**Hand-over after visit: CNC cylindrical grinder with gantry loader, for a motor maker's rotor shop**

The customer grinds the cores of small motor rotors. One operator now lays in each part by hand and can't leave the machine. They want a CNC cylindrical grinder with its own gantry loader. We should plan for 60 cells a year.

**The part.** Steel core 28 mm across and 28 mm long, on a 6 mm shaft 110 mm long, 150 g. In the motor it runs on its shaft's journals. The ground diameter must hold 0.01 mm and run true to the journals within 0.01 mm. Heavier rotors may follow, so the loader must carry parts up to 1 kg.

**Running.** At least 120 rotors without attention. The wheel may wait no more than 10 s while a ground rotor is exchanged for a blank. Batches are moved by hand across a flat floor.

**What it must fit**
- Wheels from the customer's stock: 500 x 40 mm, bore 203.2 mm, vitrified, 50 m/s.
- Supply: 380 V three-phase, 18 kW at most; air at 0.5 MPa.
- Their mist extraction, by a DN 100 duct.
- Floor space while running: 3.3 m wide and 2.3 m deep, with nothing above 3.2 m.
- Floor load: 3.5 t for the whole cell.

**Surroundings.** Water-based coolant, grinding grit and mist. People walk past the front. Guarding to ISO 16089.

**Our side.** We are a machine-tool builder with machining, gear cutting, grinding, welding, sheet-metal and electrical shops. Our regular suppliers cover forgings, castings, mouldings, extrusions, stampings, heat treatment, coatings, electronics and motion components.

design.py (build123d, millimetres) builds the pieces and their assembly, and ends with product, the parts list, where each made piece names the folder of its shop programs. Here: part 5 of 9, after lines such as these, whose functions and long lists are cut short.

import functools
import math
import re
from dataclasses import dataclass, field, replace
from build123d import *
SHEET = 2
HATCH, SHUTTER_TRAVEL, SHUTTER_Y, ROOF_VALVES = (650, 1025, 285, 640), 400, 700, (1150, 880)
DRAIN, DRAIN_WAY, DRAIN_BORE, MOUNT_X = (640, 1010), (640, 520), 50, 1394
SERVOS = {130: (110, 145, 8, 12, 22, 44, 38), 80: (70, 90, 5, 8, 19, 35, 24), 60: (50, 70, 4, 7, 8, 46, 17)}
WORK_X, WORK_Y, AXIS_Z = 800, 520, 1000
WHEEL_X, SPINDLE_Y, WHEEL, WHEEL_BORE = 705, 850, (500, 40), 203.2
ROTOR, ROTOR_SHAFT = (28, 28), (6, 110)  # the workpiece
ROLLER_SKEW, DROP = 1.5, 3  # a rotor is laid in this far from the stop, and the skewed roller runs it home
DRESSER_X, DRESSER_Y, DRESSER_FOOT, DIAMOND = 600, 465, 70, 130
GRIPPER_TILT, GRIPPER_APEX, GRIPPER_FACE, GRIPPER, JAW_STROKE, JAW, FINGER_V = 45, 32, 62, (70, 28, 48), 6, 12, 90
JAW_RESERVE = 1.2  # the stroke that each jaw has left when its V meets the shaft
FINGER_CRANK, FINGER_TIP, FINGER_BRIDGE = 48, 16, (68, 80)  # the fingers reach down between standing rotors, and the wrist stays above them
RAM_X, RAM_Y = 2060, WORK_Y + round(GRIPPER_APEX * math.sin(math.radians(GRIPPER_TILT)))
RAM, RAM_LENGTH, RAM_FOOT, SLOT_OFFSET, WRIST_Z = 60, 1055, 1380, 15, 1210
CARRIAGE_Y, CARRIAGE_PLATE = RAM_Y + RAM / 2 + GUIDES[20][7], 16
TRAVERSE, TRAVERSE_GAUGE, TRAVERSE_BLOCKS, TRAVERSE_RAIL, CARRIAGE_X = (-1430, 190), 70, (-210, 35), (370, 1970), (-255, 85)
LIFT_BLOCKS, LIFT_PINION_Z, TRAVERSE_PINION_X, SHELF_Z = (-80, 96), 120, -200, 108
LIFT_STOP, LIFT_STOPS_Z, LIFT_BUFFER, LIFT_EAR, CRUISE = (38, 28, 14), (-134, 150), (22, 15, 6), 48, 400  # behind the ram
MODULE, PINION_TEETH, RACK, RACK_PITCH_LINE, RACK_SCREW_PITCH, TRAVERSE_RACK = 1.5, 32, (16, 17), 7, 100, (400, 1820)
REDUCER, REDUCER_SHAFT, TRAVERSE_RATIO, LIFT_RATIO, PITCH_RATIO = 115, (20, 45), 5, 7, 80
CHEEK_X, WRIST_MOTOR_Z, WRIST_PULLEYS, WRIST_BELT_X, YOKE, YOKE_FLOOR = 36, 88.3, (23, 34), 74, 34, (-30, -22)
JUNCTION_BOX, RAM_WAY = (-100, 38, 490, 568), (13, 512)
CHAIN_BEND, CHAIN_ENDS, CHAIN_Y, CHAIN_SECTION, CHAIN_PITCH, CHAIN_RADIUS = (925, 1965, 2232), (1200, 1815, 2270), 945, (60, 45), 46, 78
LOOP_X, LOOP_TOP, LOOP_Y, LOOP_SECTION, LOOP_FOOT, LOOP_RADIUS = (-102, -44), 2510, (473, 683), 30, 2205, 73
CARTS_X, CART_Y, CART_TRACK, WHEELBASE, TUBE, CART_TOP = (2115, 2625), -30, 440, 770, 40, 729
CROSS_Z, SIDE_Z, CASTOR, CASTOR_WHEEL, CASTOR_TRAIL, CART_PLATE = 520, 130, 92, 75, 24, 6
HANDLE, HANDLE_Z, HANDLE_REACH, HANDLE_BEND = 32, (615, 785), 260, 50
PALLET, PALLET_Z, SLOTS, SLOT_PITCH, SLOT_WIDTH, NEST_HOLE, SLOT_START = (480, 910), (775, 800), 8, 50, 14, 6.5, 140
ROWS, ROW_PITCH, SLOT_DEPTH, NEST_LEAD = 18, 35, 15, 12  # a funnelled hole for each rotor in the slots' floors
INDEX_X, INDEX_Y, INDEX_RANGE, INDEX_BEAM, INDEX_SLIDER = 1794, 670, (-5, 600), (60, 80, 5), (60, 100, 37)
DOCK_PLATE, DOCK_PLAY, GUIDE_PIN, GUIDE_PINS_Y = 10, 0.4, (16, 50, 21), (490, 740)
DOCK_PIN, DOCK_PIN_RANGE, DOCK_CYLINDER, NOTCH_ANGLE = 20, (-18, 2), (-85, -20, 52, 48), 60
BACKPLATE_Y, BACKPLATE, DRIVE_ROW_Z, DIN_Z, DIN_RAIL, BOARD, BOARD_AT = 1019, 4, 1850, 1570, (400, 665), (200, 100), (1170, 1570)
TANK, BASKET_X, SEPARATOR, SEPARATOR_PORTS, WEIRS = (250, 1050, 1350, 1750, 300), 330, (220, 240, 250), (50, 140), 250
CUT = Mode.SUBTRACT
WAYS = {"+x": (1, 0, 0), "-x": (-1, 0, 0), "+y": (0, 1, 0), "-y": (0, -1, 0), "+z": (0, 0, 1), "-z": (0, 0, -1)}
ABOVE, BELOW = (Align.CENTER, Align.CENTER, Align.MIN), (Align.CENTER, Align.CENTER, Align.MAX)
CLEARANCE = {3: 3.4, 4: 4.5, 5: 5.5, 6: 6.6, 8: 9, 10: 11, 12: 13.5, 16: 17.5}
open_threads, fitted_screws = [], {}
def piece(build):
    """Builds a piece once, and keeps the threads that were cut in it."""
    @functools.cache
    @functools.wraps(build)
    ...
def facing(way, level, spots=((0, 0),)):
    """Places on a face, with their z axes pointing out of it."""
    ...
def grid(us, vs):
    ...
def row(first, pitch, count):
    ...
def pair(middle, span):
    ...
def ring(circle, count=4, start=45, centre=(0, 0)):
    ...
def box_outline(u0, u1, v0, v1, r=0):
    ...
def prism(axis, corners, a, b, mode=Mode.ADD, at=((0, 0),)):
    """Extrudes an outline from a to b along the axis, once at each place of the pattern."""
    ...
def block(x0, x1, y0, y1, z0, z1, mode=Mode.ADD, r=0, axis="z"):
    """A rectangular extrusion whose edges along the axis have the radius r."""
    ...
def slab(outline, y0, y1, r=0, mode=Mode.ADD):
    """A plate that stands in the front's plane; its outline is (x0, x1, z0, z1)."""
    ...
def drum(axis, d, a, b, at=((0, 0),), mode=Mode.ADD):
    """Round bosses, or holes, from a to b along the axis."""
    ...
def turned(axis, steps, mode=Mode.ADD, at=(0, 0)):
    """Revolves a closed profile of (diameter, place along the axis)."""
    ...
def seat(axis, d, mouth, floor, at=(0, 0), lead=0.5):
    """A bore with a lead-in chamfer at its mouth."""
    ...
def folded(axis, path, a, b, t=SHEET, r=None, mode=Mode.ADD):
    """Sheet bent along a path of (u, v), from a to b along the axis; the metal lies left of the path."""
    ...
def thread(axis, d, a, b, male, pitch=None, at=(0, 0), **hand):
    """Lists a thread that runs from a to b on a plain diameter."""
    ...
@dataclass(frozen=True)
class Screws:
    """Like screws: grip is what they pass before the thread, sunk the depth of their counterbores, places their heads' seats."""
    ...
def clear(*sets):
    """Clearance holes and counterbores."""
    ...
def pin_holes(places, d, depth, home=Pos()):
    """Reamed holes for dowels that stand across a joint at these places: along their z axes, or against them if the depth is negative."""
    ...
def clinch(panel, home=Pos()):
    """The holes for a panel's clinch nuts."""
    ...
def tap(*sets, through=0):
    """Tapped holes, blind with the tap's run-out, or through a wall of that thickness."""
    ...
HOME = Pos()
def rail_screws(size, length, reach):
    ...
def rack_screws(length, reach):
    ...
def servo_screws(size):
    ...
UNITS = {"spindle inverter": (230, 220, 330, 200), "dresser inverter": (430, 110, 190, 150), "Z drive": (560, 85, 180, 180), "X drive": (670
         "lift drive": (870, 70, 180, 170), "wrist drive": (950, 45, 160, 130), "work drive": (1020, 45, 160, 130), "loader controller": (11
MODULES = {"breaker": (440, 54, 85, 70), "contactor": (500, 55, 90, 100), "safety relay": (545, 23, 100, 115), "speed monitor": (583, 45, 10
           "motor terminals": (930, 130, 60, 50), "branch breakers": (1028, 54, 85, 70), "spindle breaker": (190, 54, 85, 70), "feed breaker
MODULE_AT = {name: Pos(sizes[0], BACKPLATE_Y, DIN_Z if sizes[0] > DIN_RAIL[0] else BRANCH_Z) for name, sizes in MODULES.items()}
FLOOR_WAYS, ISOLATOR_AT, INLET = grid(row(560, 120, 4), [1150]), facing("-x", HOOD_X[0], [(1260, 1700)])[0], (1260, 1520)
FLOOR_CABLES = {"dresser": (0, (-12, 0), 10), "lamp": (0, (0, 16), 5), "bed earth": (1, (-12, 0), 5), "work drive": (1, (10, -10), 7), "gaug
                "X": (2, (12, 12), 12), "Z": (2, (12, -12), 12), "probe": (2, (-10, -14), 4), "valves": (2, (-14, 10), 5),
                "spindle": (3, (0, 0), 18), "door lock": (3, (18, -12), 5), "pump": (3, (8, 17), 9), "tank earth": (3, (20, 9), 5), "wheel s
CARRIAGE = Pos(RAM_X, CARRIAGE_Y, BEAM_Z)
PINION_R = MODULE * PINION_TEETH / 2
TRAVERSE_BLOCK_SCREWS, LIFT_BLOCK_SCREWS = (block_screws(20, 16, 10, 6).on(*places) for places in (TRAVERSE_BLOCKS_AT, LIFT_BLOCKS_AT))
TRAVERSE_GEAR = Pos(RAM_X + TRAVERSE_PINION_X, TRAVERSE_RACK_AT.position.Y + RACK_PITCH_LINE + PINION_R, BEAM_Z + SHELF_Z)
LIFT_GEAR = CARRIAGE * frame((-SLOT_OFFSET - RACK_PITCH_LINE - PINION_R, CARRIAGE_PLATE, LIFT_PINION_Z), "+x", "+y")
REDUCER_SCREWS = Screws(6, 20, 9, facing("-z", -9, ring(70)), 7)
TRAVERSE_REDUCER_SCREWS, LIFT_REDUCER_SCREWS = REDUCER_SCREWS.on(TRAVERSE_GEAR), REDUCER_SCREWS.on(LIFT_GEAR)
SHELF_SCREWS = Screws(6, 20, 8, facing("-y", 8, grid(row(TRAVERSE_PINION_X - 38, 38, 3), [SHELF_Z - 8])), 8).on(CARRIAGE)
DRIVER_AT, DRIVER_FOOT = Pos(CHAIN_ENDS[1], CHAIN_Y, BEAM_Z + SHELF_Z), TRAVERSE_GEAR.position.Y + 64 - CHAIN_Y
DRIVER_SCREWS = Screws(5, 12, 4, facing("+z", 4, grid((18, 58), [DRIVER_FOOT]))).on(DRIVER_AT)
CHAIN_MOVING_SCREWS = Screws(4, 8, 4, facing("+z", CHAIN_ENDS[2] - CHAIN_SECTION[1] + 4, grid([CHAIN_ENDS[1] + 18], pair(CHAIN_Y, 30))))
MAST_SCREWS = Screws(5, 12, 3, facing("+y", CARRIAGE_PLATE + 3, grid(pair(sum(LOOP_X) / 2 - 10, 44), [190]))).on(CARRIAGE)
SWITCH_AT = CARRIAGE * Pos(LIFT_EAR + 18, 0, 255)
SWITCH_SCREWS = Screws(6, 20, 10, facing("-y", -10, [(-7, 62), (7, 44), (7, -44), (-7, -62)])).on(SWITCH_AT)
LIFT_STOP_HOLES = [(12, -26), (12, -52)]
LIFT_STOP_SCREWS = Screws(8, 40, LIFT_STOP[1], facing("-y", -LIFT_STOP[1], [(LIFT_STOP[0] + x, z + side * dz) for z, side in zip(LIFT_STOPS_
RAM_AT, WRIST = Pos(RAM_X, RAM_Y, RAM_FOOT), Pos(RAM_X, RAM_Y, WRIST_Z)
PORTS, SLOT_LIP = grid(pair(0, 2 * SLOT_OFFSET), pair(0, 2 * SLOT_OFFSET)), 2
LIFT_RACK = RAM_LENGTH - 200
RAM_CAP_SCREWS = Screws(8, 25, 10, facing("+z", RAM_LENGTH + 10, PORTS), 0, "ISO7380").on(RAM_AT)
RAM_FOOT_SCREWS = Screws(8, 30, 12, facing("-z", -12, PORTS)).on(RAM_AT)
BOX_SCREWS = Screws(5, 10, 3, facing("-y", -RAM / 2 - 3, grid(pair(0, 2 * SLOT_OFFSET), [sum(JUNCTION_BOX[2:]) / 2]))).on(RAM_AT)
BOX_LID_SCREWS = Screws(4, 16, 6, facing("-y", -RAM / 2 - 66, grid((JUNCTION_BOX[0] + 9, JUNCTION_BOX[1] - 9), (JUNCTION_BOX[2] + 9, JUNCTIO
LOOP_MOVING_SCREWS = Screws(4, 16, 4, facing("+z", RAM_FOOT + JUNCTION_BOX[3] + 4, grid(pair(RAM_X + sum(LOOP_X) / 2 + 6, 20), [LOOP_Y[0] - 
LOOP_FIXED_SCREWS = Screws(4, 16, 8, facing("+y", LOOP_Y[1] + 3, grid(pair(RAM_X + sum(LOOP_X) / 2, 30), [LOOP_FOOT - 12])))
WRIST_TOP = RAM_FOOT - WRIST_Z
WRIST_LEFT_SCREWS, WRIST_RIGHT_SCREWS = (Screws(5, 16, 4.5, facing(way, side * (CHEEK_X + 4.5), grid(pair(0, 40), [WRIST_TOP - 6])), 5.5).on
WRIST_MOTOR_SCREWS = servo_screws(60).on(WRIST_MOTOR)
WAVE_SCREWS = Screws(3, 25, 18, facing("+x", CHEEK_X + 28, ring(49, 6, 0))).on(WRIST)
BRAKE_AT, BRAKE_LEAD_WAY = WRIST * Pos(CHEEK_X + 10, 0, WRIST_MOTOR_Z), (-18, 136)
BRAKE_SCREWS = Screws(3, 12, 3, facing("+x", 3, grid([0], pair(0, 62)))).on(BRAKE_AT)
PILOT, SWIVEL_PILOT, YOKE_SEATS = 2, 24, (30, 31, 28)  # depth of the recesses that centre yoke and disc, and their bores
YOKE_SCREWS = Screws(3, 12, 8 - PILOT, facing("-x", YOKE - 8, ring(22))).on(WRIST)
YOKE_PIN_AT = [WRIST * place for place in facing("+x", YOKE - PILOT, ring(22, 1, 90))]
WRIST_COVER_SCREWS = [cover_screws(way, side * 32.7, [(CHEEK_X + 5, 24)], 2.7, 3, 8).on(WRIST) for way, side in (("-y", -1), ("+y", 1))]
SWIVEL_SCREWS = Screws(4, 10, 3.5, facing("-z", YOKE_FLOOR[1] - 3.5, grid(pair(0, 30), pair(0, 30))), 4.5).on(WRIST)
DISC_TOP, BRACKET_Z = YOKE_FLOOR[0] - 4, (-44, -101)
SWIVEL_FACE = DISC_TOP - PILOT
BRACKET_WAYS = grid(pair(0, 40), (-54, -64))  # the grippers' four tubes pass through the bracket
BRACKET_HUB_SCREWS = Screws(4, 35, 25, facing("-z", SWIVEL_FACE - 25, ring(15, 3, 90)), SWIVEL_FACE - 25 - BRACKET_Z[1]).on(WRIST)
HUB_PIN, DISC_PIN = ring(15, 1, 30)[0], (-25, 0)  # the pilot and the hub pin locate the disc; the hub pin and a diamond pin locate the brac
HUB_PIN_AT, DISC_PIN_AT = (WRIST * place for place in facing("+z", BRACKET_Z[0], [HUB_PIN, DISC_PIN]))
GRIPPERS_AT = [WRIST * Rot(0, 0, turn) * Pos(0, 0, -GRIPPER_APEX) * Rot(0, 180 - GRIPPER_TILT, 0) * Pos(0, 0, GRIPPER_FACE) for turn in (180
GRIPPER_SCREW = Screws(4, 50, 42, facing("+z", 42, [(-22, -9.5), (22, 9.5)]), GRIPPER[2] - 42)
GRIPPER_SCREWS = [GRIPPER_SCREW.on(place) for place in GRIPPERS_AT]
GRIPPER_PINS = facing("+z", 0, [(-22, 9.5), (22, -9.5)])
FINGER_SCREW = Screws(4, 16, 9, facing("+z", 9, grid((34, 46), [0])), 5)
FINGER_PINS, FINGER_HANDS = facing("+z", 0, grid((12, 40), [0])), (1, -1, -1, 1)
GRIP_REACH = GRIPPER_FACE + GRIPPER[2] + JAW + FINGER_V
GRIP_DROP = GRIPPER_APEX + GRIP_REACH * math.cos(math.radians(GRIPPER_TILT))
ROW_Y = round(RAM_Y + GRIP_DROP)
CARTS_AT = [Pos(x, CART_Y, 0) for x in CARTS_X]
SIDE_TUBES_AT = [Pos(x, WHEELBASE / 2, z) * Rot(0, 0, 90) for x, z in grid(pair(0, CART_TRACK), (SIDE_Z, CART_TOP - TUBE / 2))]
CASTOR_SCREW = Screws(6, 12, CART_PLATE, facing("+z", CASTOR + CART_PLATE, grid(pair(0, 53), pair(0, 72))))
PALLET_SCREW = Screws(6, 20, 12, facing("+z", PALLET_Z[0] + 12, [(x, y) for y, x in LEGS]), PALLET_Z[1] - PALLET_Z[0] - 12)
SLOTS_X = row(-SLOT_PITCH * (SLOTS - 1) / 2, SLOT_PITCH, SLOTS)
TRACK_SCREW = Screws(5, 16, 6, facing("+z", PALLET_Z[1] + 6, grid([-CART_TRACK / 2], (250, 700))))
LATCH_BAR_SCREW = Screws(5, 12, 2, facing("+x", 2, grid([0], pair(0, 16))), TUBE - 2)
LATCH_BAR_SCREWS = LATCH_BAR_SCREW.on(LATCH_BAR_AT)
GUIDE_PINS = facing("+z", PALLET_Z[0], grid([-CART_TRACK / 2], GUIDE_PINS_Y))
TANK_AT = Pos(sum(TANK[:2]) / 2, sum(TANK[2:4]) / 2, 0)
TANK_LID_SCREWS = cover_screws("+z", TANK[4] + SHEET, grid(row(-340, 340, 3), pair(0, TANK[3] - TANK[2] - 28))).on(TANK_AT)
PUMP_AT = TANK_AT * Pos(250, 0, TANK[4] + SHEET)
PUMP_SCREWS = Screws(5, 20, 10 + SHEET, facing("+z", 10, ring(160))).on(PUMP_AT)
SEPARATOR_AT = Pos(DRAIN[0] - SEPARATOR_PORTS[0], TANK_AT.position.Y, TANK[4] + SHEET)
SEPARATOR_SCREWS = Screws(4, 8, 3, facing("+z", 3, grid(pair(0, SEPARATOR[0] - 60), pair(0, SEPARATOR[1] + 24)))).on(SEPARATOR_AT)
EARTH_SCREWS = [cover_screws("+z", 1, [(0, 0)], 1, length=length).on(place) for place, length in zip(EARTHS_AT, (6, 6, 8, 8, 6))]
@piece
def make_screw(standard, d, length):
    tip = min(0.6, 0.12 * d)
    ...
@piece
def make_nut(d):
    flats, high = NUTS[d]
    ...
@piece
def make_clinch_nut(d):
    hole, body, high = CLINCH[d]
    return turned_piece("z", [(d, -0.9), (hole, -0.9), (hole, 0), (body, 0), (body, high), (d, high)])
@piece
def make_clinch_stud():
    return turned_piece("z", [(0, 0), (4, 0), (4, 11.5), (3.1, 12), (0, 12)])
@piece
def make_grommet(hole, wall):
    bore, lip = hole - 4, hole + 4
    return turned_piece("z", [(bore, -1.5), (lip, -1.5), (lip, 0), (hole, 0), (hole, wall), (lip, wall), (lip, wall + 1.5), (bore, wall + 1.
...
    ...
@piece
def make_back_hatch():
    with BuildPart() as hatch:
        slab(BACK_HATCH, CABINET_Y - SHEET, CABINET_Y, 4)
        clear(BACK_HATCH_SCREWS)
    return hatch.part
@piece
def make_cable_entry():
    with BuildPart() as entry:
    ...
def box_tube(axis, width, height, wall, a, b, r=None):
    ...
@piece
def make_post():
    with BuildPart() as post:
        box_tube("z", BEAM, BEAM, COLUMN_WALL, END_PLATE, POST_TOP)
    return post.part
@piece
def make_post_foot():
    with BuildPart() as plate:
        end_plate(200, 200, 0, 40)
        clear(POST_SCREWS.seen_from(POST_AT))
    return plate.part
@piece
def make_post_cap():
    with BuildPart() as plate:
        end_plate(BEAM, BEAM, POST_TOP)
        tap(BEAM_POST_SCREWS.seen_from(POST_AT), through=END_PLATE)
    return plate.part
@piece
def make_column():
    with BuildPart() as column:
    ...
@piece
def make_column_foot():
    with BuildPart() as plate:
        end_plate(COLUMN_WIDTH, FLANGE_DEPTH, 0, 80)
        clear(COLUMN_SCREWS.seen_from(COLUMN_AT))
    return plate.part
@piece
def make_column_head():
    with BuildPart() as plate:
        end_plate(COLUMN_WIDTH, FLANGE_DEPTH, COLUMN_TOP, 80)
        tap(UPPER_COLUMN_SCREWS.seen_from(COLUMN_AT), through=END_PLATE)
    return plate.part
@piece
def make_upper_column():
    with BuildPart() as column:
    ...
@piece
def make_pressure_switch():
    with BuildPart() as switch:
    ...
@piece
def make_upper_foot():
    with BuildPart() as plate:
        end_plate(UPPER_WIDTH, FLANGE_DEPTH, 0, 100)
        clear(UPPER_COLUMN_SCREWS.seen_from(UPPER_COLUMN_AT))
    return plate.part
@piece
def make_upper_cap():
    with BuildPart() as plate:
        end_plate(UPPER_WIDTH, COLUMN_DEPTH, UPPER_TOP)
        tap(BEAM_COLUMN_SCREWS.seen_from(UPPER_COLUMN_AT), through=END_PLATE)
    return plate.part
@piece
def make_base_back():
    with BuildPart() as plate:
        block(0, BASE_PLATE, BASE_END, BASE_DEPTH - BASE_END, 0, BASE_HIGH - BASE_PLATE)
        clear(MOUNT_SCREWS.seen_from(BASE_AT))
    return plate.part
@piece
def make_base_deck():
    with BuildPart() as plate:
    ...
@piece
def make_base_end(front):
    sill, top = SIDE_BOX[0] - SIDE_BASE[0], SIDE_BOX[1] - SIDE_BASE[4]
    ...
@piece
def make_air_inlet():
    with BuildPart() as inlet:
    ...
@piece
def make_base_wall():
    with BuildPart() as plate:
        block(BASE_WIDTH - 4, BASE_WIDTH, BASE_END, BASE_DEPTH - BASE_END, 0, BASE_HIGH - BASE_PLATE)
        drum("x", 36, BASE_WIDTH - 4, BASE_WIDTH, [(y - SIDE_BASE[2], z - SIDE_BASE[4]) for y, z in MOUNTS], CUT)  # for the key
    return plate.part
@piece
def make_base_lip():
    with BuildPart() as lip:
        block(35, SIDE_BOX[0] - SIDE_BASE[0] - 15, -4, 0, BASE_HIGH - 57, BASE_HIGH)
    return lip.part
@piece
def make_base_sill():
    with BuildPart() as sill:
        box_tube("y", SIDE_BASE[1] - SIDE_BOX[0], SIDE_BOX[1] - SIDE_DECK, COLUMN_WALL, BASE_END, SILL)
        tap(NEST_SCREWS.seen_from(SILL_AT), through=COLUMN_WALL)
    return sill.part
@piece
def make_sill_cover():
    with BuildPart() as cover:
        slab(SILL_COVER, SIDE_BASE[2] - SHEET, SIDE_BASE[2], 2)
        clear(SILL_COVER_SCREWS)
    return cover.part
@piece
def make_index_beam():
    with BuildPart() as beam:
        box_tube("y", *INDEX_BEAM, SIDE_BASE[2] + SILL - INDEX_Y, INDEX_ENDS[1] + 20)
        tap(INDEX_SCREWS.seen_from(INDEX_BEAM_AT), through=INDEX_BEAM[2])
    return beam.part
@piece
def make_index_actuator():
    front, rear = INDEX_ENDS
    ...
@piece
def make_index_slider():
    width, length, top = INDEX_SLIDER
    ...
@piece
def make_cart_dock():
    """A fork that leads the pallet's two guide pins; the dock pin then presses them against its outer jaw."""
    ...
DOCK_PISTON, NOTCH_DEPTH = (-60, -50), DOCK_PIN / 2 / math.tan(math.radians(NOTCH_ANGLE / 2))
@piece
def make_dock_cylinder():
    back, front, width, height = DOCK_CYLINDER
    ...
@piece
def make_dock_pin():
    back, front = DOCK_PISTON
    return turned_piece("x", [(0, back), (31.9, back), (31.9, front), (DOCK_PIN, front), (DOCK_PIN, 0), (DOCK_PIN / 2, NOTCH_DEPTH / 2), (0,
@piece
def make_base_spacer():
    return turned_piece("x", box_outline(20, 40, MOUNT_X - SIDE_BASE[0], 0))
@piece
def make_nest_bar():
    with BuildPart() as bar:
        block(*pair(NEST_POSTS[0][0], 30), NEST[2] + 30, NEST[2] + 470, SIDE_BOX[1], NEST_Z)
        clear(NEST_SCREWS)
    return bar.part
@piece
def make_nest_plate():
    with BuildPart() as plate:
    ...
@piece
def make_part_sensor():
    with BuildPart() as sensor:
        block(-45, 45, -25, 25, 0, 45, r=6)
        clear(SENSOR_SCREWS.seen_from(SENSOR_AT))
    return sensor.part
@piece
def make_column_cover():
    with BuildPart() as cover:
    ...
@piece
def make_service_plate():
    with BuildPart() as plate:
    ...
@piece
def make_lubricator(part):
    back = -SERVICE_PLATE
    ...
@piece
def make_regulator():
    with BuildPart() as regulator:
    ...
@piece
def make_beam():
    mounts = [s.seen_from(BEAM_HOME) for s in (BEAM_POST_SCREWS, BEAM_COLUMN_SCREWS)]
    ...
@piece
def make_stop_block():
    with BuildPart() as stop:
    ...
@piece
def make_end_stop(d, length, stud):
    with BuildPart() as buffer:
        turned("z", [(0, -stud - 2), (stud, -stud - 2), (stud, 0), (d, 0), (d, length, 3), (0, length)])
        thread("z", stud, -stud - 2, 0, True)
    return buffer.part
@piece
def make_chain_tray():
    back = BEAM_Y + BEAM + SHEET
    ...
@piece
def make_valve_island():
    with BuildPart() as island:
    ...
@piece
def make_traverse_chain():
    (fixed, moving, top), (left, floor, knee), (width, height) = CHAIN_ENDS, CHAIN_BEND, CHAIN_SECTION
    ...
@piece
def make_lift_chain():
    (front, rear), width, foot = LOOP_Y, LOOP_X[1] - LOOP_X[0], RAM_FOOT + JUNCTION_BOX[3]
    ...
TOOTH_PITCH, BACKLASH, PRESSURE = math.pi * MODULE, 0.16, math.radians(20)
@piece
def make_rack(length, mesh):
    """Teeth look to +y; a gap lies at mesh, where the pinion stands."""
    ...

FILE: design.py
@piece
def make_pinion():
    base, (shaft, reach) = PINION_R * math.cos(PRESSURE), REDUCER_SHAFT
    involute = lambda r: math.tan(a := math.acos(min(base / r, 1))) - a
    half = lambda r: (TOOTH_PITCH / 4 - BACKLASH / 4) / PINION_R + involute(PINION_R) - involute(r)
    radii = [PINION_R + MODULE * k for k in (-1.25, -0.6, 0, 0.5, 1)]
    with BuildPart() as pinion:
        prism("z", [(r * math.cos(a := 2 * math.pi * k / PINION_TEETH + side * half(r)), r * math.sin(a)) for k in range(PINION_TEETH) for side in (-1, 1) for r in radii[::-side]], -reach, 16 - reach)
        drum("z", 38, 16 - reach, 36 - reach)
        drum("z", shaft - 0.04, -reach, 0, mode=CUT)  # shrunk on
        block(0, shaft / 2 + 2.8, -3, 3, -reach, 0, CUT)
    return pinion.part


@piece
def make_reducer_case():
    with BuildPart() as case:
        drum("z", 80, 0, REDUCER - 25)
        block(-40, 40, -40, 40, REDUCER - 25, REDUCER, r=5)
        drum("z", 59.95, -3, 0)
        turned("z", [(0, -3), (20.1, -3), (20.1, 11.9), (56.2, 11.9), (56.2, 70.1), (15, 70.1), (15, 76), (34.2, 76), (34.2, REDUCER - 4), (SERVOS[80][0], REDUCER - 4), (SERVOS[80][0], REDUCER), (0, REDUCER)], CUT)
        tap(REDUCER_SCREWS, servo_screws(80).on(Pos(0, 0, REDUCER)))
    return case.part


@piece
def make_reducer_output():
    shaft, reach = REDUCER_SHAFT
    with BuildPart() as output:
        turned("z", [(0, -reach), (shaft, -reach), (shaft, 12), (56, 12), (56, 70), (14.2, 70), (14.2, 40), (0, 40)])
        block(0, shaft / 2 + 2.5, -3, 3, 3 - reach, 33 - reach)  # key
    return output.part


@piece
def make_reducer_input():
    return turned_piece("z", [(0, 40.1), (14, 40.1), (14, 76.1), (34, 76.1), (34, REDUCER - 6), (SERVOS[80][4], REDUCER - 6), (SERVOS[80][4], 79), (0, 79)])


def reducer_seat(axis, face, back, at):
    seat(axis, 60, face, face + math.copysign(4, back - face), at)
    drum(axis, 54, face, back, [at], CUT)


@piece
def make_carriage_plate():
    (left, right), gear = CARRIAGE_X, (CARRIAGE.inverse() * LIFT_GEAR).position
    with BuildPart() as plate:
        prism("y", [(left, -62, 4), (-25, -62, 11), (-25, -118, 4), (right, -118, 4), (right, 330, 4), (66, 330, 11), (63, 400, 150), (42, 485, 8), (-30, 485, 8), (-30, 330, 11),
                    (-125, 330, 4), (-125, SHELF_Z + 6, 11), (left, SHELF_Z + 6, 4)], 0, CARRIAGE_PLATE)
        reducer_seat("y", CARRIAGE_PLATE, 0, (gear.X, gear.Z))
        clear(*[s.seen_from(CARRIAGE) for s in (TRAVERSE_BLOCK_SCREWS, LIFT_BLOCK_SCREWS, LIFT_REDUCER_SCREWS, SHELF_SCREWS)])
        tap(*[s.seen_from(CARRIAGE) for s in (MAST_SCREWS, SWITCH_SCREWS, LIFT_STOP_SCREWS, EARTH_SCREWS[3])], through=CARRIAGE_PLATE)
    return plate.part


@piece
def make_lift_stop():
    """It holds a buffer beyond the lift block, where the ears of ram cap and wrist plate meet it."""
    _, thick, ledge = LIFT_STOP
    with BuildPart() as stop:
        prism("y", [(-11, 0), (24, 0), (24, -64), (0, -64), (0, -ledge, 3.5), (-11, -ledge)], *pair(0, thick))
        drum("y", CLEARANCE[8], *pair(0, thick), LIFT_STOP_HOLES, CUT)
        tap(Screws(LIFT_BUFFER[2], LIFT_BUFFER[2] + 2, 0, [HOME]))
    return stop.part


@piece
def make_motor_shelf():
    with BuildPart() as shelf:
        block(-50, 50, CARRIAGE_Y + CARRIAGE_PLATE - TRAVERSE_GEAR.position.Y, 76, -16, 0, r=3)
        reducer_seat("z", 0, -16, (0, 0))
        clear(REDUCER_SCREWS)
        tap(SHELF_SCREWS.seen_from(TRAVERSE_GEAR))
        tap(DRIVER_SCREWS.seen_from(TRAVERSE_GEAR), through=16)
    return shelf.part


@piece
def make_chain_driver():
    top = CHAIN_ENDS[2] - CHAIN_SECTION[1] - DRIVER_AT.position.Z - 4
    with BuildPart() as driver:
        folded("x", [(DRIVER_FOOT - 12, 0), (-40, 0), (-40, top), (32, top)], 0, 76, 4)
        clear(DRIVER_SCREWS.seen_from(DRIVER_AT))
        tap(CHAIN_MOVING_SCREWS.seen_from(DRIVER_AT), through=4)
    return driver.part


@piece
def make_chain_mast():
    back, rear = CARRIAGE_PLATE + 3, LOOP_Y[1] + 3 - CARRIAGE_Y
    with BuildPart() as mast:
        folded("x", [(back, 172), (back, 215), (rear, 215), (rear, 418)], LOOP_X[0] - 20, LOOP_X[1], 3)
        clear(MAST_SCREWS.seen_from(CARRIAGE), LOOP_FIXED_SCREWS.seen_from(CARRIAGE))
    return mast.part


@piece
def make_home_switch():
    with BuildPart() as switch:
        slab((-16, 16, -72, 72), -10, 0, 2)
        slab((-16, 4, -28, 28), -50, -10, 2)  # its nose looks at the ram cap's ear across 2 mm
        clear(SWITCH_SCREWS.seen_from(SWITCH_AT))
    return switch.part


def ram_section():
    """The 60 x 60 profile: its outline with two T-slots a side, and its hollows."""
    slot = [(-4, 0), (-4, SLOT_LIP), (-6.5, SLOT_LIP), (-6.5, 7.3), (-4, 9), (4, 9), (6.5, 7.3), (6.5, SLOT_LIP), (4, SLOT_LIP), (4, 0)]
    side = [(2 - RAM / 2, -RAM / 2)] + [(x + u, v - RAM / 2) for x in pair(0, 2 * SLOT_OFFSET) for u, v in slot] + [(RAM / 2 - 2, -RAM / 2)]
    void = [(-8, -8), (-6, -26), (6, -26)]
    around = lambda points: [(u * c - v * s, u * s + v * c) for c, s in ((1, 0), (0, 1), (-1, 0), (0, -1)) for u, v in points]
    return around(side), around(void)


@piece
def make_ram():
    outline, void = ram_section()
    with BuildPart() as ram:
        prism("z", outline, 0, RAM_LENGTH)
        prism("z", void, 0, RAM_LENGTH, CUT)
        drum("z", 6.8, 0, RAM_LENGTH, PORTS, CUT)
        drum("y", RAM_WAY[0], -RAM / 2, -RAM / 2 + 8, [(0, RAM_WAY[1])], CUT)
        tap(RAM_CAP_SCREWS.seen_from(RAM_AT), RAM_FOOT_SCREWS.seen_from(RAM_AT))
    return ram.part


@piece
def make_slot_bar(rack):
    length, screws = (LIFT_RACK, rack_screws(LIFT_RACK, 0)) if rack else (RAM_LENGTH, rail_screws(20, RAM_LENGTH, 0))
    with BuildPart() as bar:
        block(1, length - 1, -6, 6, -SLOT_LIP - 5, -SLOT_LIP)
        tap(replace(screws, grip=screws.grip + SLOT_LIP), through=5)
    return bar.part


@piece
def make_slot_nut():
    with BuildPart() as nut:
        block(-6, 6, -8, 8, -5, 0)
        tap(Screws(5, 0, 0, [HOME]), through=5)
    return nut.part


@piece
def make_ram_cap():
    with BuildPart() as cap:
        prism("z", [(-30, -30, 2), (30, -30, 2), (30, 20, 6), (LIFT_EAR, 34, 2), (LIFT_EAR, 57, 2), (0, 57, 2), (0, 30, 3), (-30, 30, 2)], RAM_LENGTH, RAM_LENGTH + 10)
        clear(RAM_CAP_SCREWS.seen_from(RAM_AT))
    return cap.part


@piece
def make_junction_box():
    back, way = -RAM / 2, sum(LOOP_X) / 2
    with BuildPart() as box:
        slab(JUNCTION_BOX, back - 60, back, 8)
        prism("y", [(x + sx * dx, z + sz * dz) for x, z, sx, sz, turn in ((JUNCTION_BOX[0], JUNCTION_BOX[2], 1, 1, 1), (JUNCTION_BOX[1], JUNCTION_BOX[2], -1, 1, -1), (JUNCTION_BOX[1], JUNCTION_BOX[3], -1, -1, 1), (JUNCTION_BOX[0], JUNCTION_BOX[3], 1, -1, -1))
                    for dx, dz in ((3, 22), (22, 9))[::turn]], back - 60, back - 3, CUT)
        block(*pair(way, 42), back - 36, back - 14, JUNCTION_BOX[3] - 25, JUNCTION_BOX[3], CUT)
        drum("z", 18, JUNCTION_BOX[2], JUNCTION_BOX[2] + 25, [(12, back - 20)], CUT)
        block(*pair(way, 50), back - 36, back, JUNCTION_BOX[3] - 38, JUNCTION_BOX[3] - 30)  # terminals and the grippers' valves
        drum("y", RAM_WAY[0], back - 3, back, [(0, RAM_WAY[1])], CUT)
        clear(BOX_SCREWS.seen_from(RAM_AT))
        tap(BOX_LID_SCREWS.seen_from(RAM_AT))
        tap(LOOP_MOVING_SCREWS.seen_from(RAM_AT), through=16)
    return box.part


@piece
def make_tube_bush():
    return turned_piece("z", [(10.4, -8), (12, -8), (RAM_WAY[0], -7), (RAM_WAY[0], 0), (17, 0), (17, 1.5), (10.4, 1.5)])

@piece
def make_junction_lid():
    with BuildPart() as lid:
        slab(JUNCTION_BOX, -RAM / 2 - 70, -RAM / 2 - 60, 8)
        fillet(lid.edges().group_by(Axis.Y)[0], 3)
        clear(BOX_LID_SCREWS.seen_from(RAM_AT))
    return lid.part


# ---------------------------------------------------------------- wrist and grippers

def wrist_screws(*sets):
    return [s.seen_from(WRIST) for s in sets]


@piece
def make_wrist_plate():
    with BuildPart() as plate:
        prism("z", [(-CHEEK_X, -30), (CHEEK_X, -30), (CHEEK_X, 35, 4.5), (LIFT_EAR, 35, 3), (LIFT_EAR, 57, 3), (0, 57, 3), (0, 30, 6.5), (-CHEEK_X, 30)], WRIST_TOP - 12, WRIST_TOP)
        drum("z", RAM_WAY[0], WRIST_TOP - 12, WRIST_TOP, mode=CUT)
        clear(*wrist_screws(RAM_FOOT_SCREWS))
        tap(*wrist_screws(WRIST_LEFT_SCREWS, WRIST_RIGHT_SCREWS))
    return plate.part


WRIST_CHEEK = [(-30, -30, 29), (30, -30, 29), (30, WRIST_TOP), (-30, WRIST_TOP)]


@piece
def make_left_cheek():
    with BuildPart() as cheek:
        prism("x", WRIST_CHEEK, -CHEEK_X - 10, -CHEEK_X)
        seat("x", 28, -CHEEK_X, -CHEEK_X - 8)  # bearing 6001
        drum("x", 22, -CHEEK_X - 10, -CHEEK_X, mode=CUT)
        clear(*wrist_screws(WRIST_LEFT_SCREWS))
    return cheek.part


@piece
def make_right_cheek():
    with BuildPart() as cheek:
        prism("x", WRIST_CHEEK, CHEEK_X, CHEEK_X + 10)
        seat("x", 36, CHEEK_X + 10, CHEEK_X)
        seat("x", SERVOS[60][0], CHEEK_X, CHEEK_X + 10, (0, WRIST_MOTOR_Z))
        clear(*wrist_screws(WRIST_RIGHT_SCREWS))
        drum("x", 4, CHEEK_X, CHEEK_X + 10, [BRAKE_LEAD_WAY], CUT)
        tap(*wrist_screws(WRIST_MOTOR_SCREWS, WAVE_SCREWS, BRAKE_SCREWS), through=10)
        tap(*wrist_screws(*WRIST_COVER_SCREWS))
    return cheek.part


WAVE_X = CHEEK_X + 10


@piece
def make_wrist_brake():
    with BuildPart() as brake:
        block(0, 3, -18, 18, -36, 36, r=10, axis="x")
        drum("x", 44, 0, 18)
        drum("x", SERVOS[60][0] - 0.05, -3, 0)
        drum("x", 8.2, -3, 18, mode=CUT)
        drum("x", 34.2, 3.9, 12.1, mode=CUT)
        clear(BRAKE_SCREWS.seen_from(BRAKE_AT))
    return brake.part


@piece
def make_brake_disc():
    return turned_piece("x", box_outline(SERVOS[60][4], 34, 4, 12))


@piece
def make_wave_case():
    with BuildPart() as case:
        turned("x", [(31.1, WAVE_X - 6), (35.95, WAVE_X - 6), (35.95, WAVE_X), (55, WAVE_X), (55, WAVE_X + 18), (8.1, WAVE_X + 18), (8.1, WAVE_X + 16.1), (36.2, WAVE_X + 16.1), (36.2, WAVE_X + 3.9), (31.1, WAVE_X + 3.9)])
        clear(*wrist_screws(WAVE_SCREWS))
    return case.part


@piece
def make_flexspline():
    with BuildPart() as output:
        turned("x", [(0, YOKE - PILOT), (30, YOKE - PILOT), (30.98, YOKE - PILOT + 0.5), (30.98, WAVE_X + 4), (36, WAVE_X + 4), (36, WAVE_X + 16), (34, WAVE_X + 16), (34, WAVE_X + 7), (0, WAVE_X + 7)])
        tap(*wrist_screws(YOKE_SCREWS))
        pin_holes(YOKE_PIN_AT, 3, 6, WRIST)
    return output.part


@piece
def make_wave_generator():
    return turned_piece("x", [(0, WAVE_X + 9), (33.8, WAVE_X + 9), (33.8, WAVE_X + 16), (8, WAVE_X + 16), (8, WRIST_BELT_X + 8), (0, WRIST_BELT_X + 8)])


@piece
def make_belt_pulley(d):
    return turned_piece("x", [(8, -6), (d + 5, -6), (d + 5, -5), (d, -5), (d, 5), (d + 5, 5), (d + 5, 6), (8, 6)])


@piece
def make_belt_cover():
    side, wall = [(32.7, -4), (32.7, 35), (41, 80, 10), (38, 138, 12), (24, 158, 8)], 2.5
    front = [(WAVE_X, -4), (WAVE_X + 52, -4), (WAVE_X + 72, 80, 20), (WAVE_X + 70, 135, 20), (WAVE_X + 58, 158, 8), (WAVE_X, 158)]
    with BuildPart(mode=Mode.PRIVATE) as room:
        inner = [(y - wall, z - wall * (z > 150 or z < 0), *[r - wall for r in rest]) for y, z, *rest in side]
        prism("x", inner + [(-y, *rest) for y, *rest in inner[::-1]], WAVE_X, 140)
        prism("y", [(x - wall, z - wall * (z > 150 or z < 0), *[r - wall for r in rest]) for x, z, *rest in front], -50, 50, Mode.INTERSECT)
    with BuildPart() as cover:
        prism("x", side + [(-y, *rest) for y, *rest in side[::-1]], WAVE_X, 140)
        prism("y", front, -50, 50, Mode.INTERSECT)
        add(room.part, mode=CUT)
        for way in (-1, 1):
            block(CHEEK_X, WAVE_X + 1, way * 30, way * 32.7, 14, 34)
        clear(*wrist_screws(*WRIST_COVER_SCREWS))
    return cover.part


@piece
def make_yoke():
    with BuildPart() as yoke:
        prism("x", [(-24, YOKE_FLOOR[0]), (24, YOKE_FLOOR[0]), (24, 24, 23), (-24, 24, 23)], -YOKE, YOKE)
        block(8 - YOKE, YOKE - 8, -24, 24, YOKE_FLOOR[1], 24, CUT)
        seat("x", YOKE_SEATS[0], -YOKE, 8 - YOKE)
        seat("x", YOKE_SEATS[1], YOKE, YOKE - PILOT)
        drum("z", YOKE_SEATS[2], *YOKE_FLOOR, mode=CUT)
        pin_holes(YOKE_PIN_AT, 3, PILOT - 8, WRIST)
        clear(*wrist_screws(YOKE_SCREWS, SWIVEL_SCREWS))
    return yoke.part


STUB_AXLE = [(0, 8 - YOKE), (29, 8 - YOKE), (30.04, 7.5 - YOKE), (30.04, -YOKE), (16, -YOKE), (16, -CHEEK_X), (12, -CHEEK_X), (12, -CHEEK_X - 7.5), (11, -CHEEK_X - 8), (0, -CHEEK_X - 8)]


@piece
def make_stub_axle():
    return turned_piece("x", STUB_AXLE)


@piece
def make_swivel_case():
    with BuildPart() as case:
        block(-20, 20, -20, 20, YOKE_FLOOR[1], 22, r=3)
        turned("z", [(0, 22), (32, 22), (32, 54, 8), (0, 54)])  # motor and brake
        drum("z", 27.96, YOKE_FLOOR[1] - 3, YOKE_FLOOR[1])
        turned("z", [(0, YOKE_FLOOR[0]), (24.1, YOKE_FLOOR[0]), (24.1, -6.1), (30.2, -6.1), (30.2, 14.1), (0, 14.1)], CUT)
        tap(*wrist_screws(SWIVEL_SCREWS))
    return case.part


@piece
def make_swivel_output():
    with BuildPart() as output:
        turned("z", [(0, SWIVEL_FACE), (23, SWIVEL_FACE), (23.98, SWIVEL_FACE + 0.5), (23.98, -6), (30, -6), (30, 14), (0, 14)])
        tap(*wrist_screws(BRACKET_HUB_SCREWS))
        pin_holes([HUB_PIN_AT], 4, 15, WRIST)
    return output.part


SWIVEL_DISC = [(0, DISC_TOP), (62, DISC_TOP), (64, DISC_TOP - 1), (64, BRACKET_Z[0] + 1), (62, BRACKET_Z[0]), (0, BRACKET_Z[0])]


@piece
def make_swivel_disc():
    with BuildPart() as disc:
        turned("z", SWIVEL_DISC)
        seat("z", SWIVEL_PILOT, DISC_TOP, SWIVEL_FACE)
        clear(*wrist_screws(BRACKET_HUB_SCREWS))
        drum("z", 4, BRACKET_Z[0], DISC_TOP, [HUB_PIN], CUT)
        pin_holes([DISC_PIN_AT], 3, 6, WRIST)
    return disc.part


@piece
def make_gripper_bracket():
    face = WRIST.inverse() * GRIPPERS_AT[1]
    low, high = sorted(((face * Pos(x, 0, 0)).position for x in pair(0, GRIPPER[0])), key=lambda p: p.Z)
    side = [(high.X - 7, BRACKET_Z[0]), (high.X, high.Z), (low.X, low.Z)]
    with BuildPart() as bracket:
        prism("y", side + [(-x, z) for x, z in side[::-1]], -15, 15)
        drum("y", 4.5, -15, 15, BRACKET_WAYS, CUT)
        clear(*wrist_screws(BRACKET_HUB_SCREWS))
        tap(*wrist_screws(*GRIPPER_SCREWS))
        pin_holes([HUB_PIN_AT], 4, -7, WRIST)
        pin_holes([DISC_PIN_AT] + [home * place for home in GRIPPERS_AT for place in GRIPPER_PINS], 3, -6, WRIST)
    return bracket.part


@piece
def make_gripper_body():
    width, depth, height = GRIPPER
    with BuildPart() as body:
        block(*pair(0, width), *pair(0, depth), 0, height, r=3)
        prism("y", box_outline(-2, 2, 0, height - 20), -depth / 2, 2 - depth / 2, CUT, grid(pair(0, 20), [0]))  # grooves for the reed switches
        for side in (-1, 1):
            block(side * 4, side * (24 + JAW_STROKE), -3.05, 3.05, height - 8, height, CUT)
            block(side * 4, side * (24 + JAW_STROKE), -5.05, 5.05, height - 14.05, height - 7.95, CUT)
        clear(GRIPPER_SCREW)
        pin_holes(GRIPPER_PINS, 3, 6)
    return body.part


@piece
def make_jaw():
    with BuildPart() as jaw:
        block(2, 53, -5, 5, 0.05, JAW)
        block(4, 24, -3, 3, -8, 1)
        block(4, 24, -5, 5, -14, -8)
        tap(FINGER_SCREW.on(Pos(0, 0, JAW)), through=JAW)
        pin_holes(FINGER_PINS, 3, -6, Pos(0, 0, -JAW))
    return jaw.part


FINGER_FACE, FINGER_APEX, FINGER_END = 0.3, VEE - JAW_RESERVE, FINGER_V + 9


@piece
def finger_blank(hand):
    """It is cranked toward +y, or toward -y if the hand is -1."""
    tip, (root, knee) = pair(FINGER_CRANK, FINGER_TIP), FINGER_BRIDGE
    crank = [(-7, 0), (7, 0), (7, root), (tip[1], root), (tip[1], FINGER_END), (tip[0], FINGER_END), (tip[0], knee), (-7, knee)]
    with BuildPart() as finger:
        prism("y", [(FINGER_FACE, 0), (54, 0, 2), (54, 14, 2), (21, 14, 8.5), (20, 38, 20), (8, FINGER_END, 2), (FINGER_FACE, FINGER_END)], -tip[1], tip[1])
        prism("x", [(hand * y, z) for y, z in crank], 0, 54, Mode.INTERSECT)
        clear(FINGER_SCREW)
        pin_holes(FINGER_PINS, 3, 6)
    return finger.part


@piece
def make_finger(hand):
    with BuildPart() as finger:
        add(finger_blank(hand))
        prism("y", [(FINGER_APEX, FINGER_V), (0, FINGER_V + FINGER_APEX), (0, FINGER_V - FINGER_APEX)], *pair(hand * FINGER_CRANK, FINGER_TIP), CUT)
    return finger.part


# ---------------------------------------------------------------- carts

@piece
def make_cart_leg():
    with BuildPart() as leg:
        box_tube("z", TUBE, TUBE, 2, CASTOR + CART_PLATE, CART_TOP)
    return leg.part


@piece
def make_cart_tube(length, latch=False):
    with BuildPart() as tube:
        box_tube("x", TUBE, TUBE, 2, *pair(0, length - TUBE))
        drum("z", 3, -TUBE / 2, 0, mode=CUT)  # vent for welding
        if latch:
            clear(LATCH_BAR_SCREWS.seen_from(CARTS_AT[1] * SIDE_TUBES_AT[3]))
    return tube.part


@piece
def make_castor_pad():
    with BuildPart() as pad:
        block(-34, 34, -45, 45, CASTOR, CASTOR + CART_PLATE, r=5)
        clear(CASTOR_SCREW)
    return pad.part


@piece
def make_leg_cap():
    with BuildPart() as cap:
        block(*pair(0, TUBE), *pair(0, TUBE), CART_TOP, CART_TOP + CART_PLATE, r=4)
        tap(Screws(10, 0, 0, facing("+z", CART_TOP + CART_PLATE)), through=CART_PLATE)
    return cap.part


HANDLE_PATH = [(side * CART_TRACK / 2, y, z) for side in (-1, 1) for y, z in ((-TUBE / 2, HANDLE_Z[0]), (-HANDLE_REACH, HANDLE_Z[0]), (-HANDLE_REACH, HANDLE_Z[1]))[::-side]]


@piece
def make_cart_handle():
    with BuildPart() as handle:
        with BuildLine():
            FilletPolyline(*HANDLE_PATH, radius=HANDLE_BEND)
        with BuildSketch(Plane(HANDLE_PATH[0], z_dir=(0, -1, 0))):
            Circle(HANDLE / 2)
            Circle(HANDLE / 2 - 2.5, mode=CUT)
        sweep()
    return handle.part


@piece
def make_castor_plate():
    with BuildPart() as plate:
        block(-34, 34, -45, 45, CASTOR - 3, CASTOR, r=6)
        drum("z", 52, CASTOR - 9, CASTOR - 3)
        drum("z", 12, CASTOR - 6, CASTOR - 3, [tuple(p.position)[:2] for p in CASTOR_SCREW.places])  # weld nuts
        tap(CASTOR_SCREW, through=6)
    return plate.part


CASTOR_AXLE = (-CASTOR_TRAIL, CASTOR_WHEEL / 2)


@piece
def make_castor_fork():
    crown, (y, z) = CASTOR - 9, CASTOR_AXLE
    with BuildPart() as fork:
        drum("z", 50, crown - 4, crown)
        for side in (-1, 1):
            prism("x", [(18, crown), (-38, crown), (y - 12, z - 10, 10), (y + 9, z - 10, 10)], *sorted((side * 16, side * 19)))
        drum("x", 10, -23, 23, [CASTOR_AXLE])
        prism("x", [(-15, crown), (-15, crown - 4), (-62, crown - 5), (-88, crown - 1), (-88, crown + 2), (-62, crown - 1)], -16, 16)  # brake pedal
    return fork.part


@piece
def make_castor_wheel(tyre):
    with BuildPart() as wheel:
        turned("x", [(54, -14), (CASTOR_WHEEL, -14, 7), (CASTOR_WHEEL, 14, 7), (54, 14)] if tyre else [(10, -16), (22, -16), (26, -10), (46, -10), (50, -14), (54, -14), (54, 14), (50, 14), (46, 10), (26, 10), (22, 16), (10, 16)], at=CASTOR_AXLE)
    return wheel.part


@piece
def make_pallet_stud():
    top, seat_ = PALLET_Z[0], CART_TOP + CART_PLATE
    with BuildPart() as stud:
        turned("z", [(0, seat_ - 16), (10, seat_ - 16), (10, seat_), (14, seat_), (14, top - 10), (28, top - 7), (28, top), (0, top)])
        prism("z", ring(24, 6, 0), seat_, seat_ + 9)
        thread("z", 10, seat_ - 16, seat_, True)
        tap(Screws(6, 8, 0, facing("+z", top)))
    return stud.part


PALLET_PINS = grid(pair(0, PALLET[0] - 80), (20, 60, 830)) + grid(row(-150, 100, 4), [40])


NESTS, SLOT_FLOOR = grid(SLOTS_X, row(ROW_Y - CART_Y, -ROW_PITCH, ROWS)), PALLET_Z[1] - SLOT_DEPTH


@piece
def pallet_blank():
    edge, notch = -PALLET[0] / 2, INDEX_Y - CART_Y
    with BuildPart() as pallet:
        prism("z", [*box_outline(*pair(0, PALLET[0]), -30, PALLET[1] - 30, 4), (edge, notch + DOCK_PIN / 2), (edge + NOTCH_DEPTH, notch, 4.5), (edge, notch - DOCK_PIN / 2)], *PALLET_Z)
        prism("z", box_outline(*pair(0, SLOT_WIDTH), SLOT_START, ROW_Y - CART_Y + SLOT_WIDTH / 2, SLOT_WIDTH / 2 - 0.1), SLOT_FLOOR, PALLET_Z[1], CUT, grid(SLOTS_X, [0]))
        drum("z", 8, *PALLET_Z, PALLET_PINS, CUT)
        drum("z", NEST_HOLE, PALLET_Z[0], SLOT_FLOOR, NESTS, CUT)
        pin_holes(GUIDE_PINS, GUIDE_PIN[0], GUIDE_PIN[2])
        clear(PALLET_SCREW)
        tap(TRACK_SCREW)
    return pallet.part

@piece
def make_pallet():
    with BuildPart() as pallet:
        add(pallet_blank())
        open_threads[-1] += pallet_blank().threads
        with Locations(*facing("+z", SLOT_FLOOR, NESTS)):
            Cone(0, NEST_LEAD / 2, NEST_LEAD / 2, align=BELOW, mode=CUT)
    return pallet.part


@piece
def make_roller_track():
    x, z = -CART_TRACK / 2, PALLET_Z[1]
    with BuildPart() as track:
        block(*pair(x, 30), 200, 870, z, z + 6)
        for y in row(205, 130, 6):
            turned("y", [(0, y), (22, y), (28, y + 4), (28, y + 20), (22, y + 24), (0, y + 24)], at=(x, z + 15))
        clear(TRACK_SCREW)
    return track.part


@piece
def make_latch_bar():
    with BuildPart() as bar:
        block(-25, 0, -12.5, 12.5, -352, 18)
        tap(LATCH_BAR_SCREW)
    return bar.part


TANK_LENGTH, TANK_HALF = TANK[1] - TANK[0], (TANK[3] - TANK[2]) / 2


@piece
def make_tank_trough():
    with BuildPart() as trough:
        folded("x", [(28 - TANK_HALF, TANK[4]), (-TANK_HALF, TANK[4]), (-TANK_HALF, 0), (TANK_HALF, 0), (TANK_HALF, TANK[4]), (TANK_HALF - 28, TANK[4])], *pair(0, TANK_LENGTH - 2 * SHEET))
        clinch("Tank trough", TANK_AT)
    return trough.part


@piece
def make_tank_end():
    with BuildPart() as end:
        block(*pair(0, SHEET), -TANK_HALF, TANK_HALF, 0, TANK[4], r=4, axis="x")
    return end.part


@piece
def make_tank_weir():
    """Grit settles in front of it, and the coolant runs on through its window; it also carries the lid."""
    half, top = TANK_HALF - SHEET, TANK[4] - 3 * SHEET
    side = [(half, SHEET, 2), (half, top, 2), (half - 28, top), (half - 28, TANK[4])]
    with BuildPart() as weir:
        prism("x", side + [(-y, *rest) for y, *rest in side[::-1]], *pair(0, SHEET))
        block(*pair(0, SHEET), -150, 150, 190, 270, CUT, 10, "x")
    return weir.part


@piece
def make_separator():
    length, width, height = SEPARATOR
    with BuildPart() as separator:
        block(*pair(0, length), *pair(0, width + 48), 0, 3, r=6)
        block(*pair(0, length), *pair(0, width), 0, height, r=20, axis="y")
        block(6 - length / 2, length / 2 - 6, 6 - width / 2, width / 2 - 6, 60, height, CUT, 14, "y")
        drum("y", 120, -width / 2, width / 2, [(-25, 130)])  # magnetic drum
        drum("y", 80, width / 2, width / 2 + 70, [(-25, 130)])  # its gear motor
        for axis, face, spot in (("y", -width / 2, (SEPARATOR_PORTS[0], DRAIN_WAY[1] - SEPARATOR_AT.position.Z)), ("x", -length / 2, (0, SEPARATOR_PORTS[1]))):  # inlet and outlet
            drum(axis, 42, face - 25, face, [spot])
            drum(axis, 38, face - 25, face + 6, [spot], CUT)
        clear(SEPARATOR_SCREWS.seen_from(SEPARATOR_AT))
    return separator.part


RETURN_AT = TANK_AT * Pos(BASKET_X - TANK_AT.position.X, 0, TANK[4] + SHEET)


@piece
def make_tank_lid():
    with BuildPart() as lid:
        block(*pair(0, TANK_LENGTH), -TANK_HALF, TANK_HALF, TANK[4], TANK[4] + SHEET, r=4)
        drum("z", 120, TANK[4], TANK[4] + SHEET, [(p.position.X - TANK_AT.position.X, 0) for p in (PUMP_AT, RETURN_AT)], CUT)
        clear(TANK_LID_SCREWS.seen_from(TANK_AT), PUMP_SCREWS.seen_from(TANK_AT))
        clinch("Tank lid", TANK_AT)
    return lid.part


@piece
def make_filter_basket():
    return turned_piece("z", [(0, -200), (110, -200), (119, 0), (140, 0), (140, 3), (115, 3), (106, -198), (0, -198)])


@piece
def make_coolant_pump():
    with BuildPart() as pump:
        turned("z", [(0, -270), (110, -270), (110, -200), (60, -190), (60, 0), (180, 0), (180, 10), (90, 10), (90, 50), (130, 55), (130, 220), (110, 230), (0, 230)])
        drum("y", 26, -75, 0, [(0, 30)])
        clear(PUMP_SCREWS.seen_from(PUMP_AT))
    return pump.part


# ---------------------------------------------------------------- words for the product's lists

STEEL, THIN_STEEL, GALVANISED, STAINLESS, IRON = "mild steel S235", "steel DC01", "galvanised steel DX51D", "stainless steel 304", "cast iron"
SHAFT_STEEL, CASE_STEEL, TOOL_STEEL, BRONZE = "steel C45", "case-hardening steel 16MnCr5", "tool steel O1", "phosphor bronze"
ALUMINIUM, EXTRUSION, POLYCARBONATE = "aluminium 6061-T6", "aluminium 6063-T6", "PC"
WHITE, GREY, DARK, CHARCOAL, TEAL, BLACK_PAINT = "#e6e7ea paint", "#9a9ea3 paint", "#3b4046 paint", "#2b2e31 paint", "#00978c paint", "black paint"
BLACK, RED, BEIGE, BRIGHT, BLACKENED, ALUMINIUM_LOOK = "black plastic", "#c8201e plastic", "#ddd8c8 plastic", "steel", "blackened steel", "aluminium"
BLACK_ANODISED = "#1d1e20 anodised"
CABLE, SIGNAL, EARTH, HOSE, TUBE_BLUE, TUBE_CLEAR = "black rubber", "grey rubber", "#a9c22e rubber", "#24262a rubber", "#2f9be0 plastic", "#d5d7d4 plastic"
JAWS = [f"jaw {k + 1}" for k in range(4)]
DIN_MODULES, BRANCH_MODULES = "Breaker, Branch breakers, Contactor, Safety relay, Speed monitor, Power supply, Signal terminals, Power terminals", "Spindle breaker, Feed breaker"
DRIVE_UNITS = "Spindle inverter, Dresser inverter, Z servo drive, X servo drive, Traverse servo drive, Lift servo drive, Wrist servo drive, Gearmotor driver, Loader controller, Braking resistor"
PANEL_DEVICES = "Mode switch, Override switch-1..2, Ready lamp, Reset button, Power button, Start button, Hold button"
FINGERS = ("Finger-1", "Mirrored finger-1", "Mirrored finger-2", "Finger-2")
GRIP_OFFSET = 45  # from the rotor's middle to the fingers
# The right gripper serves slots 5 to 8 and holds a rotor in the rests by its left end; the left one serves slots 1 to 4 and takes the right end
PICK = (round(CARTS_X[0] + SLOTS_X[5] - RAM_X - (GRIP_DROP - GRIPPER_APEX), 1), PALLET_Z[1] + ROTOR[1] / 2 + GRIP_OFFSET + FINGER_CRANK - WRIST_Z)
LOAD = (WORK_X + DROP - GRIP_OFFSET - FINGER_CRANK - RAM_X, round(AXIS_Z + GRIP_REACH + GRIPPER_APEX * math.cos(math.radians(GRIPPER_TILT)) - WRIST_Z, 1))
UNLOAD, SWAP = WORK_X + GRIP_OFFSET + FINGER_CRANK - RAM_X, sum(HATCH[:2]) / 2 - RAM_X
INFEED, DRESS = (y + (d + WHEEL[0]) / 2 - SPINDLE_Y for y, d in ((WORK_Y, ROTOR[0]), (DRESSER_Y, DIAMOND)))


def made(folder, material, finish, part):
    return {"folder": folder, "material": material, "finish": finish, **({"threads": part.threads} if part.threads else {})}


def bought(name, material, finish, grams, part=None, **more):
    return {"bought": name, "material": material, "finish": finish, "grams": grams, **({"threads": part.threads} if part else {}), **more}


def named(*lists):
    """Copies from lists like "Bed, Foot-1..6" and from sets of screws."""
    copies = []
    for names in lists:
        for name in names.names if isinstance(names, Screws) else names.split(", "):
            kind, low, high = re.fullmatch(r"(.*?)(?:-(\d+)(?:\.\.(\d+))?)?", name).groups()
            copies += [name] if name[0] == "@" else [f"{kind}-{k}" for k in range(int(low or 1), int(high or low or 1) + 1)]
    return copies


def spot(place):
    return [round(c, 3) for c in place.position]


def direction(way):
    return [round(c, 6) + 0 for c in (WAYS[way] if isinstance(way, str) else way)]


def joined(how, base, others):
    return [[other, *named(base), how] for other in named(others)]


def paired(how, these, those):
    return [[this, that, how] for this, that in zip(named(these), named(those))]


def hinge(name, on, moves, place, way, travel=None, **more):
    return {"name": name, "type": "hinge", "on": on, "moves": moves, "at": spot(place), "axis": direction(way), **({"range": list(travel)} if travel else {}), **more}


def slide(*words, **more):
    return {**hinge(*words, **more), "type": "slide"}


def stops(joint, ends, moving, fixed):
    return [{"joint": joint, "at": end, "between": [this, that]} for end, this, that in zip(ends, 2 * named(moving), named(fixed))]


def couple(follows, leader, between, **more):
    return {"follows": follows, "drive": leader, "between": named(between), **more}


def drive(joint, by, rated, peak, speed, **more):
    return {"joint": joint, "by": named(by), "rated": rated, "peak": peak, "speed": speed, **more}


def cable(d, finish, *runs, bend=4):
    """Straight runs joined by bends of so many diameters; each run is a body and the corners (x, y, z, or with a radius too) that it carries."""
    corners, through = [(run[0], Vector(p[:3]), (*p, bend * d)[3]) for run in runs for p in run[1:]], []
    for k, (body, corner, radius) in enumerate(corners):
        for n in (k - 1, k + 1):
            if 0 <= n < len(corners):
                leg = corners[n][1] - corner
                reach = min(radius, leg.length * (0.48 if 0 < n < len(corners) - 1 else 0.9)) if 0 < k < len(corners) - 1 else 0
                through.append([body, spot(Pos(corner + leg.normalized() * reach)), direction(leg.normalized() * (n - k))])
    return {"d": d, "finish": finish, "through": through}


def plug(unit, k=0):
    """From one of a drive's three plugs out into the cabinet."""
    x, _, height, depth = UNITS[unit]
    return [(x, y, DRIVE_ROW_Z + 125 - height + 45 * k) for y in row(BACKPLATE_Y + 12 + depth, 60, 2)]


def terminal(module, side, dx=0):
    """From the top (1) or the bottom (-1) of a module on its rail."""
    (x, _, z), height = MODULE_AT[module].position, MODULES[module][2]
    return [(x + dx, BACKPLATE_Y + 25, z + side * reach) for reach in (height / 2, 90 if z == DIN_Z else 72)]


def through_floor(name, *levels):
    """Corners above and below a cable's hole in the seals of the cabinet's floor."""
    k, (dx, dy), _ = FLOOR_CABLES[name]
    return [(FLOOR_WAYS[k][0] + dx, FLOOR_WAYS[k][1] + dy, level) for level in levels]


def floor_way(name, z):
    """From the signal terminals down through the cabinet's floor into the chamber."""
    k, (dx, dy), _ = FLOOR_CABLES[name]
    return [*terminal("valve terminals", -1, 20 * k + 0.4 * dx + 0.2 * dy - 65), *through_floor(name, 1480, z)]
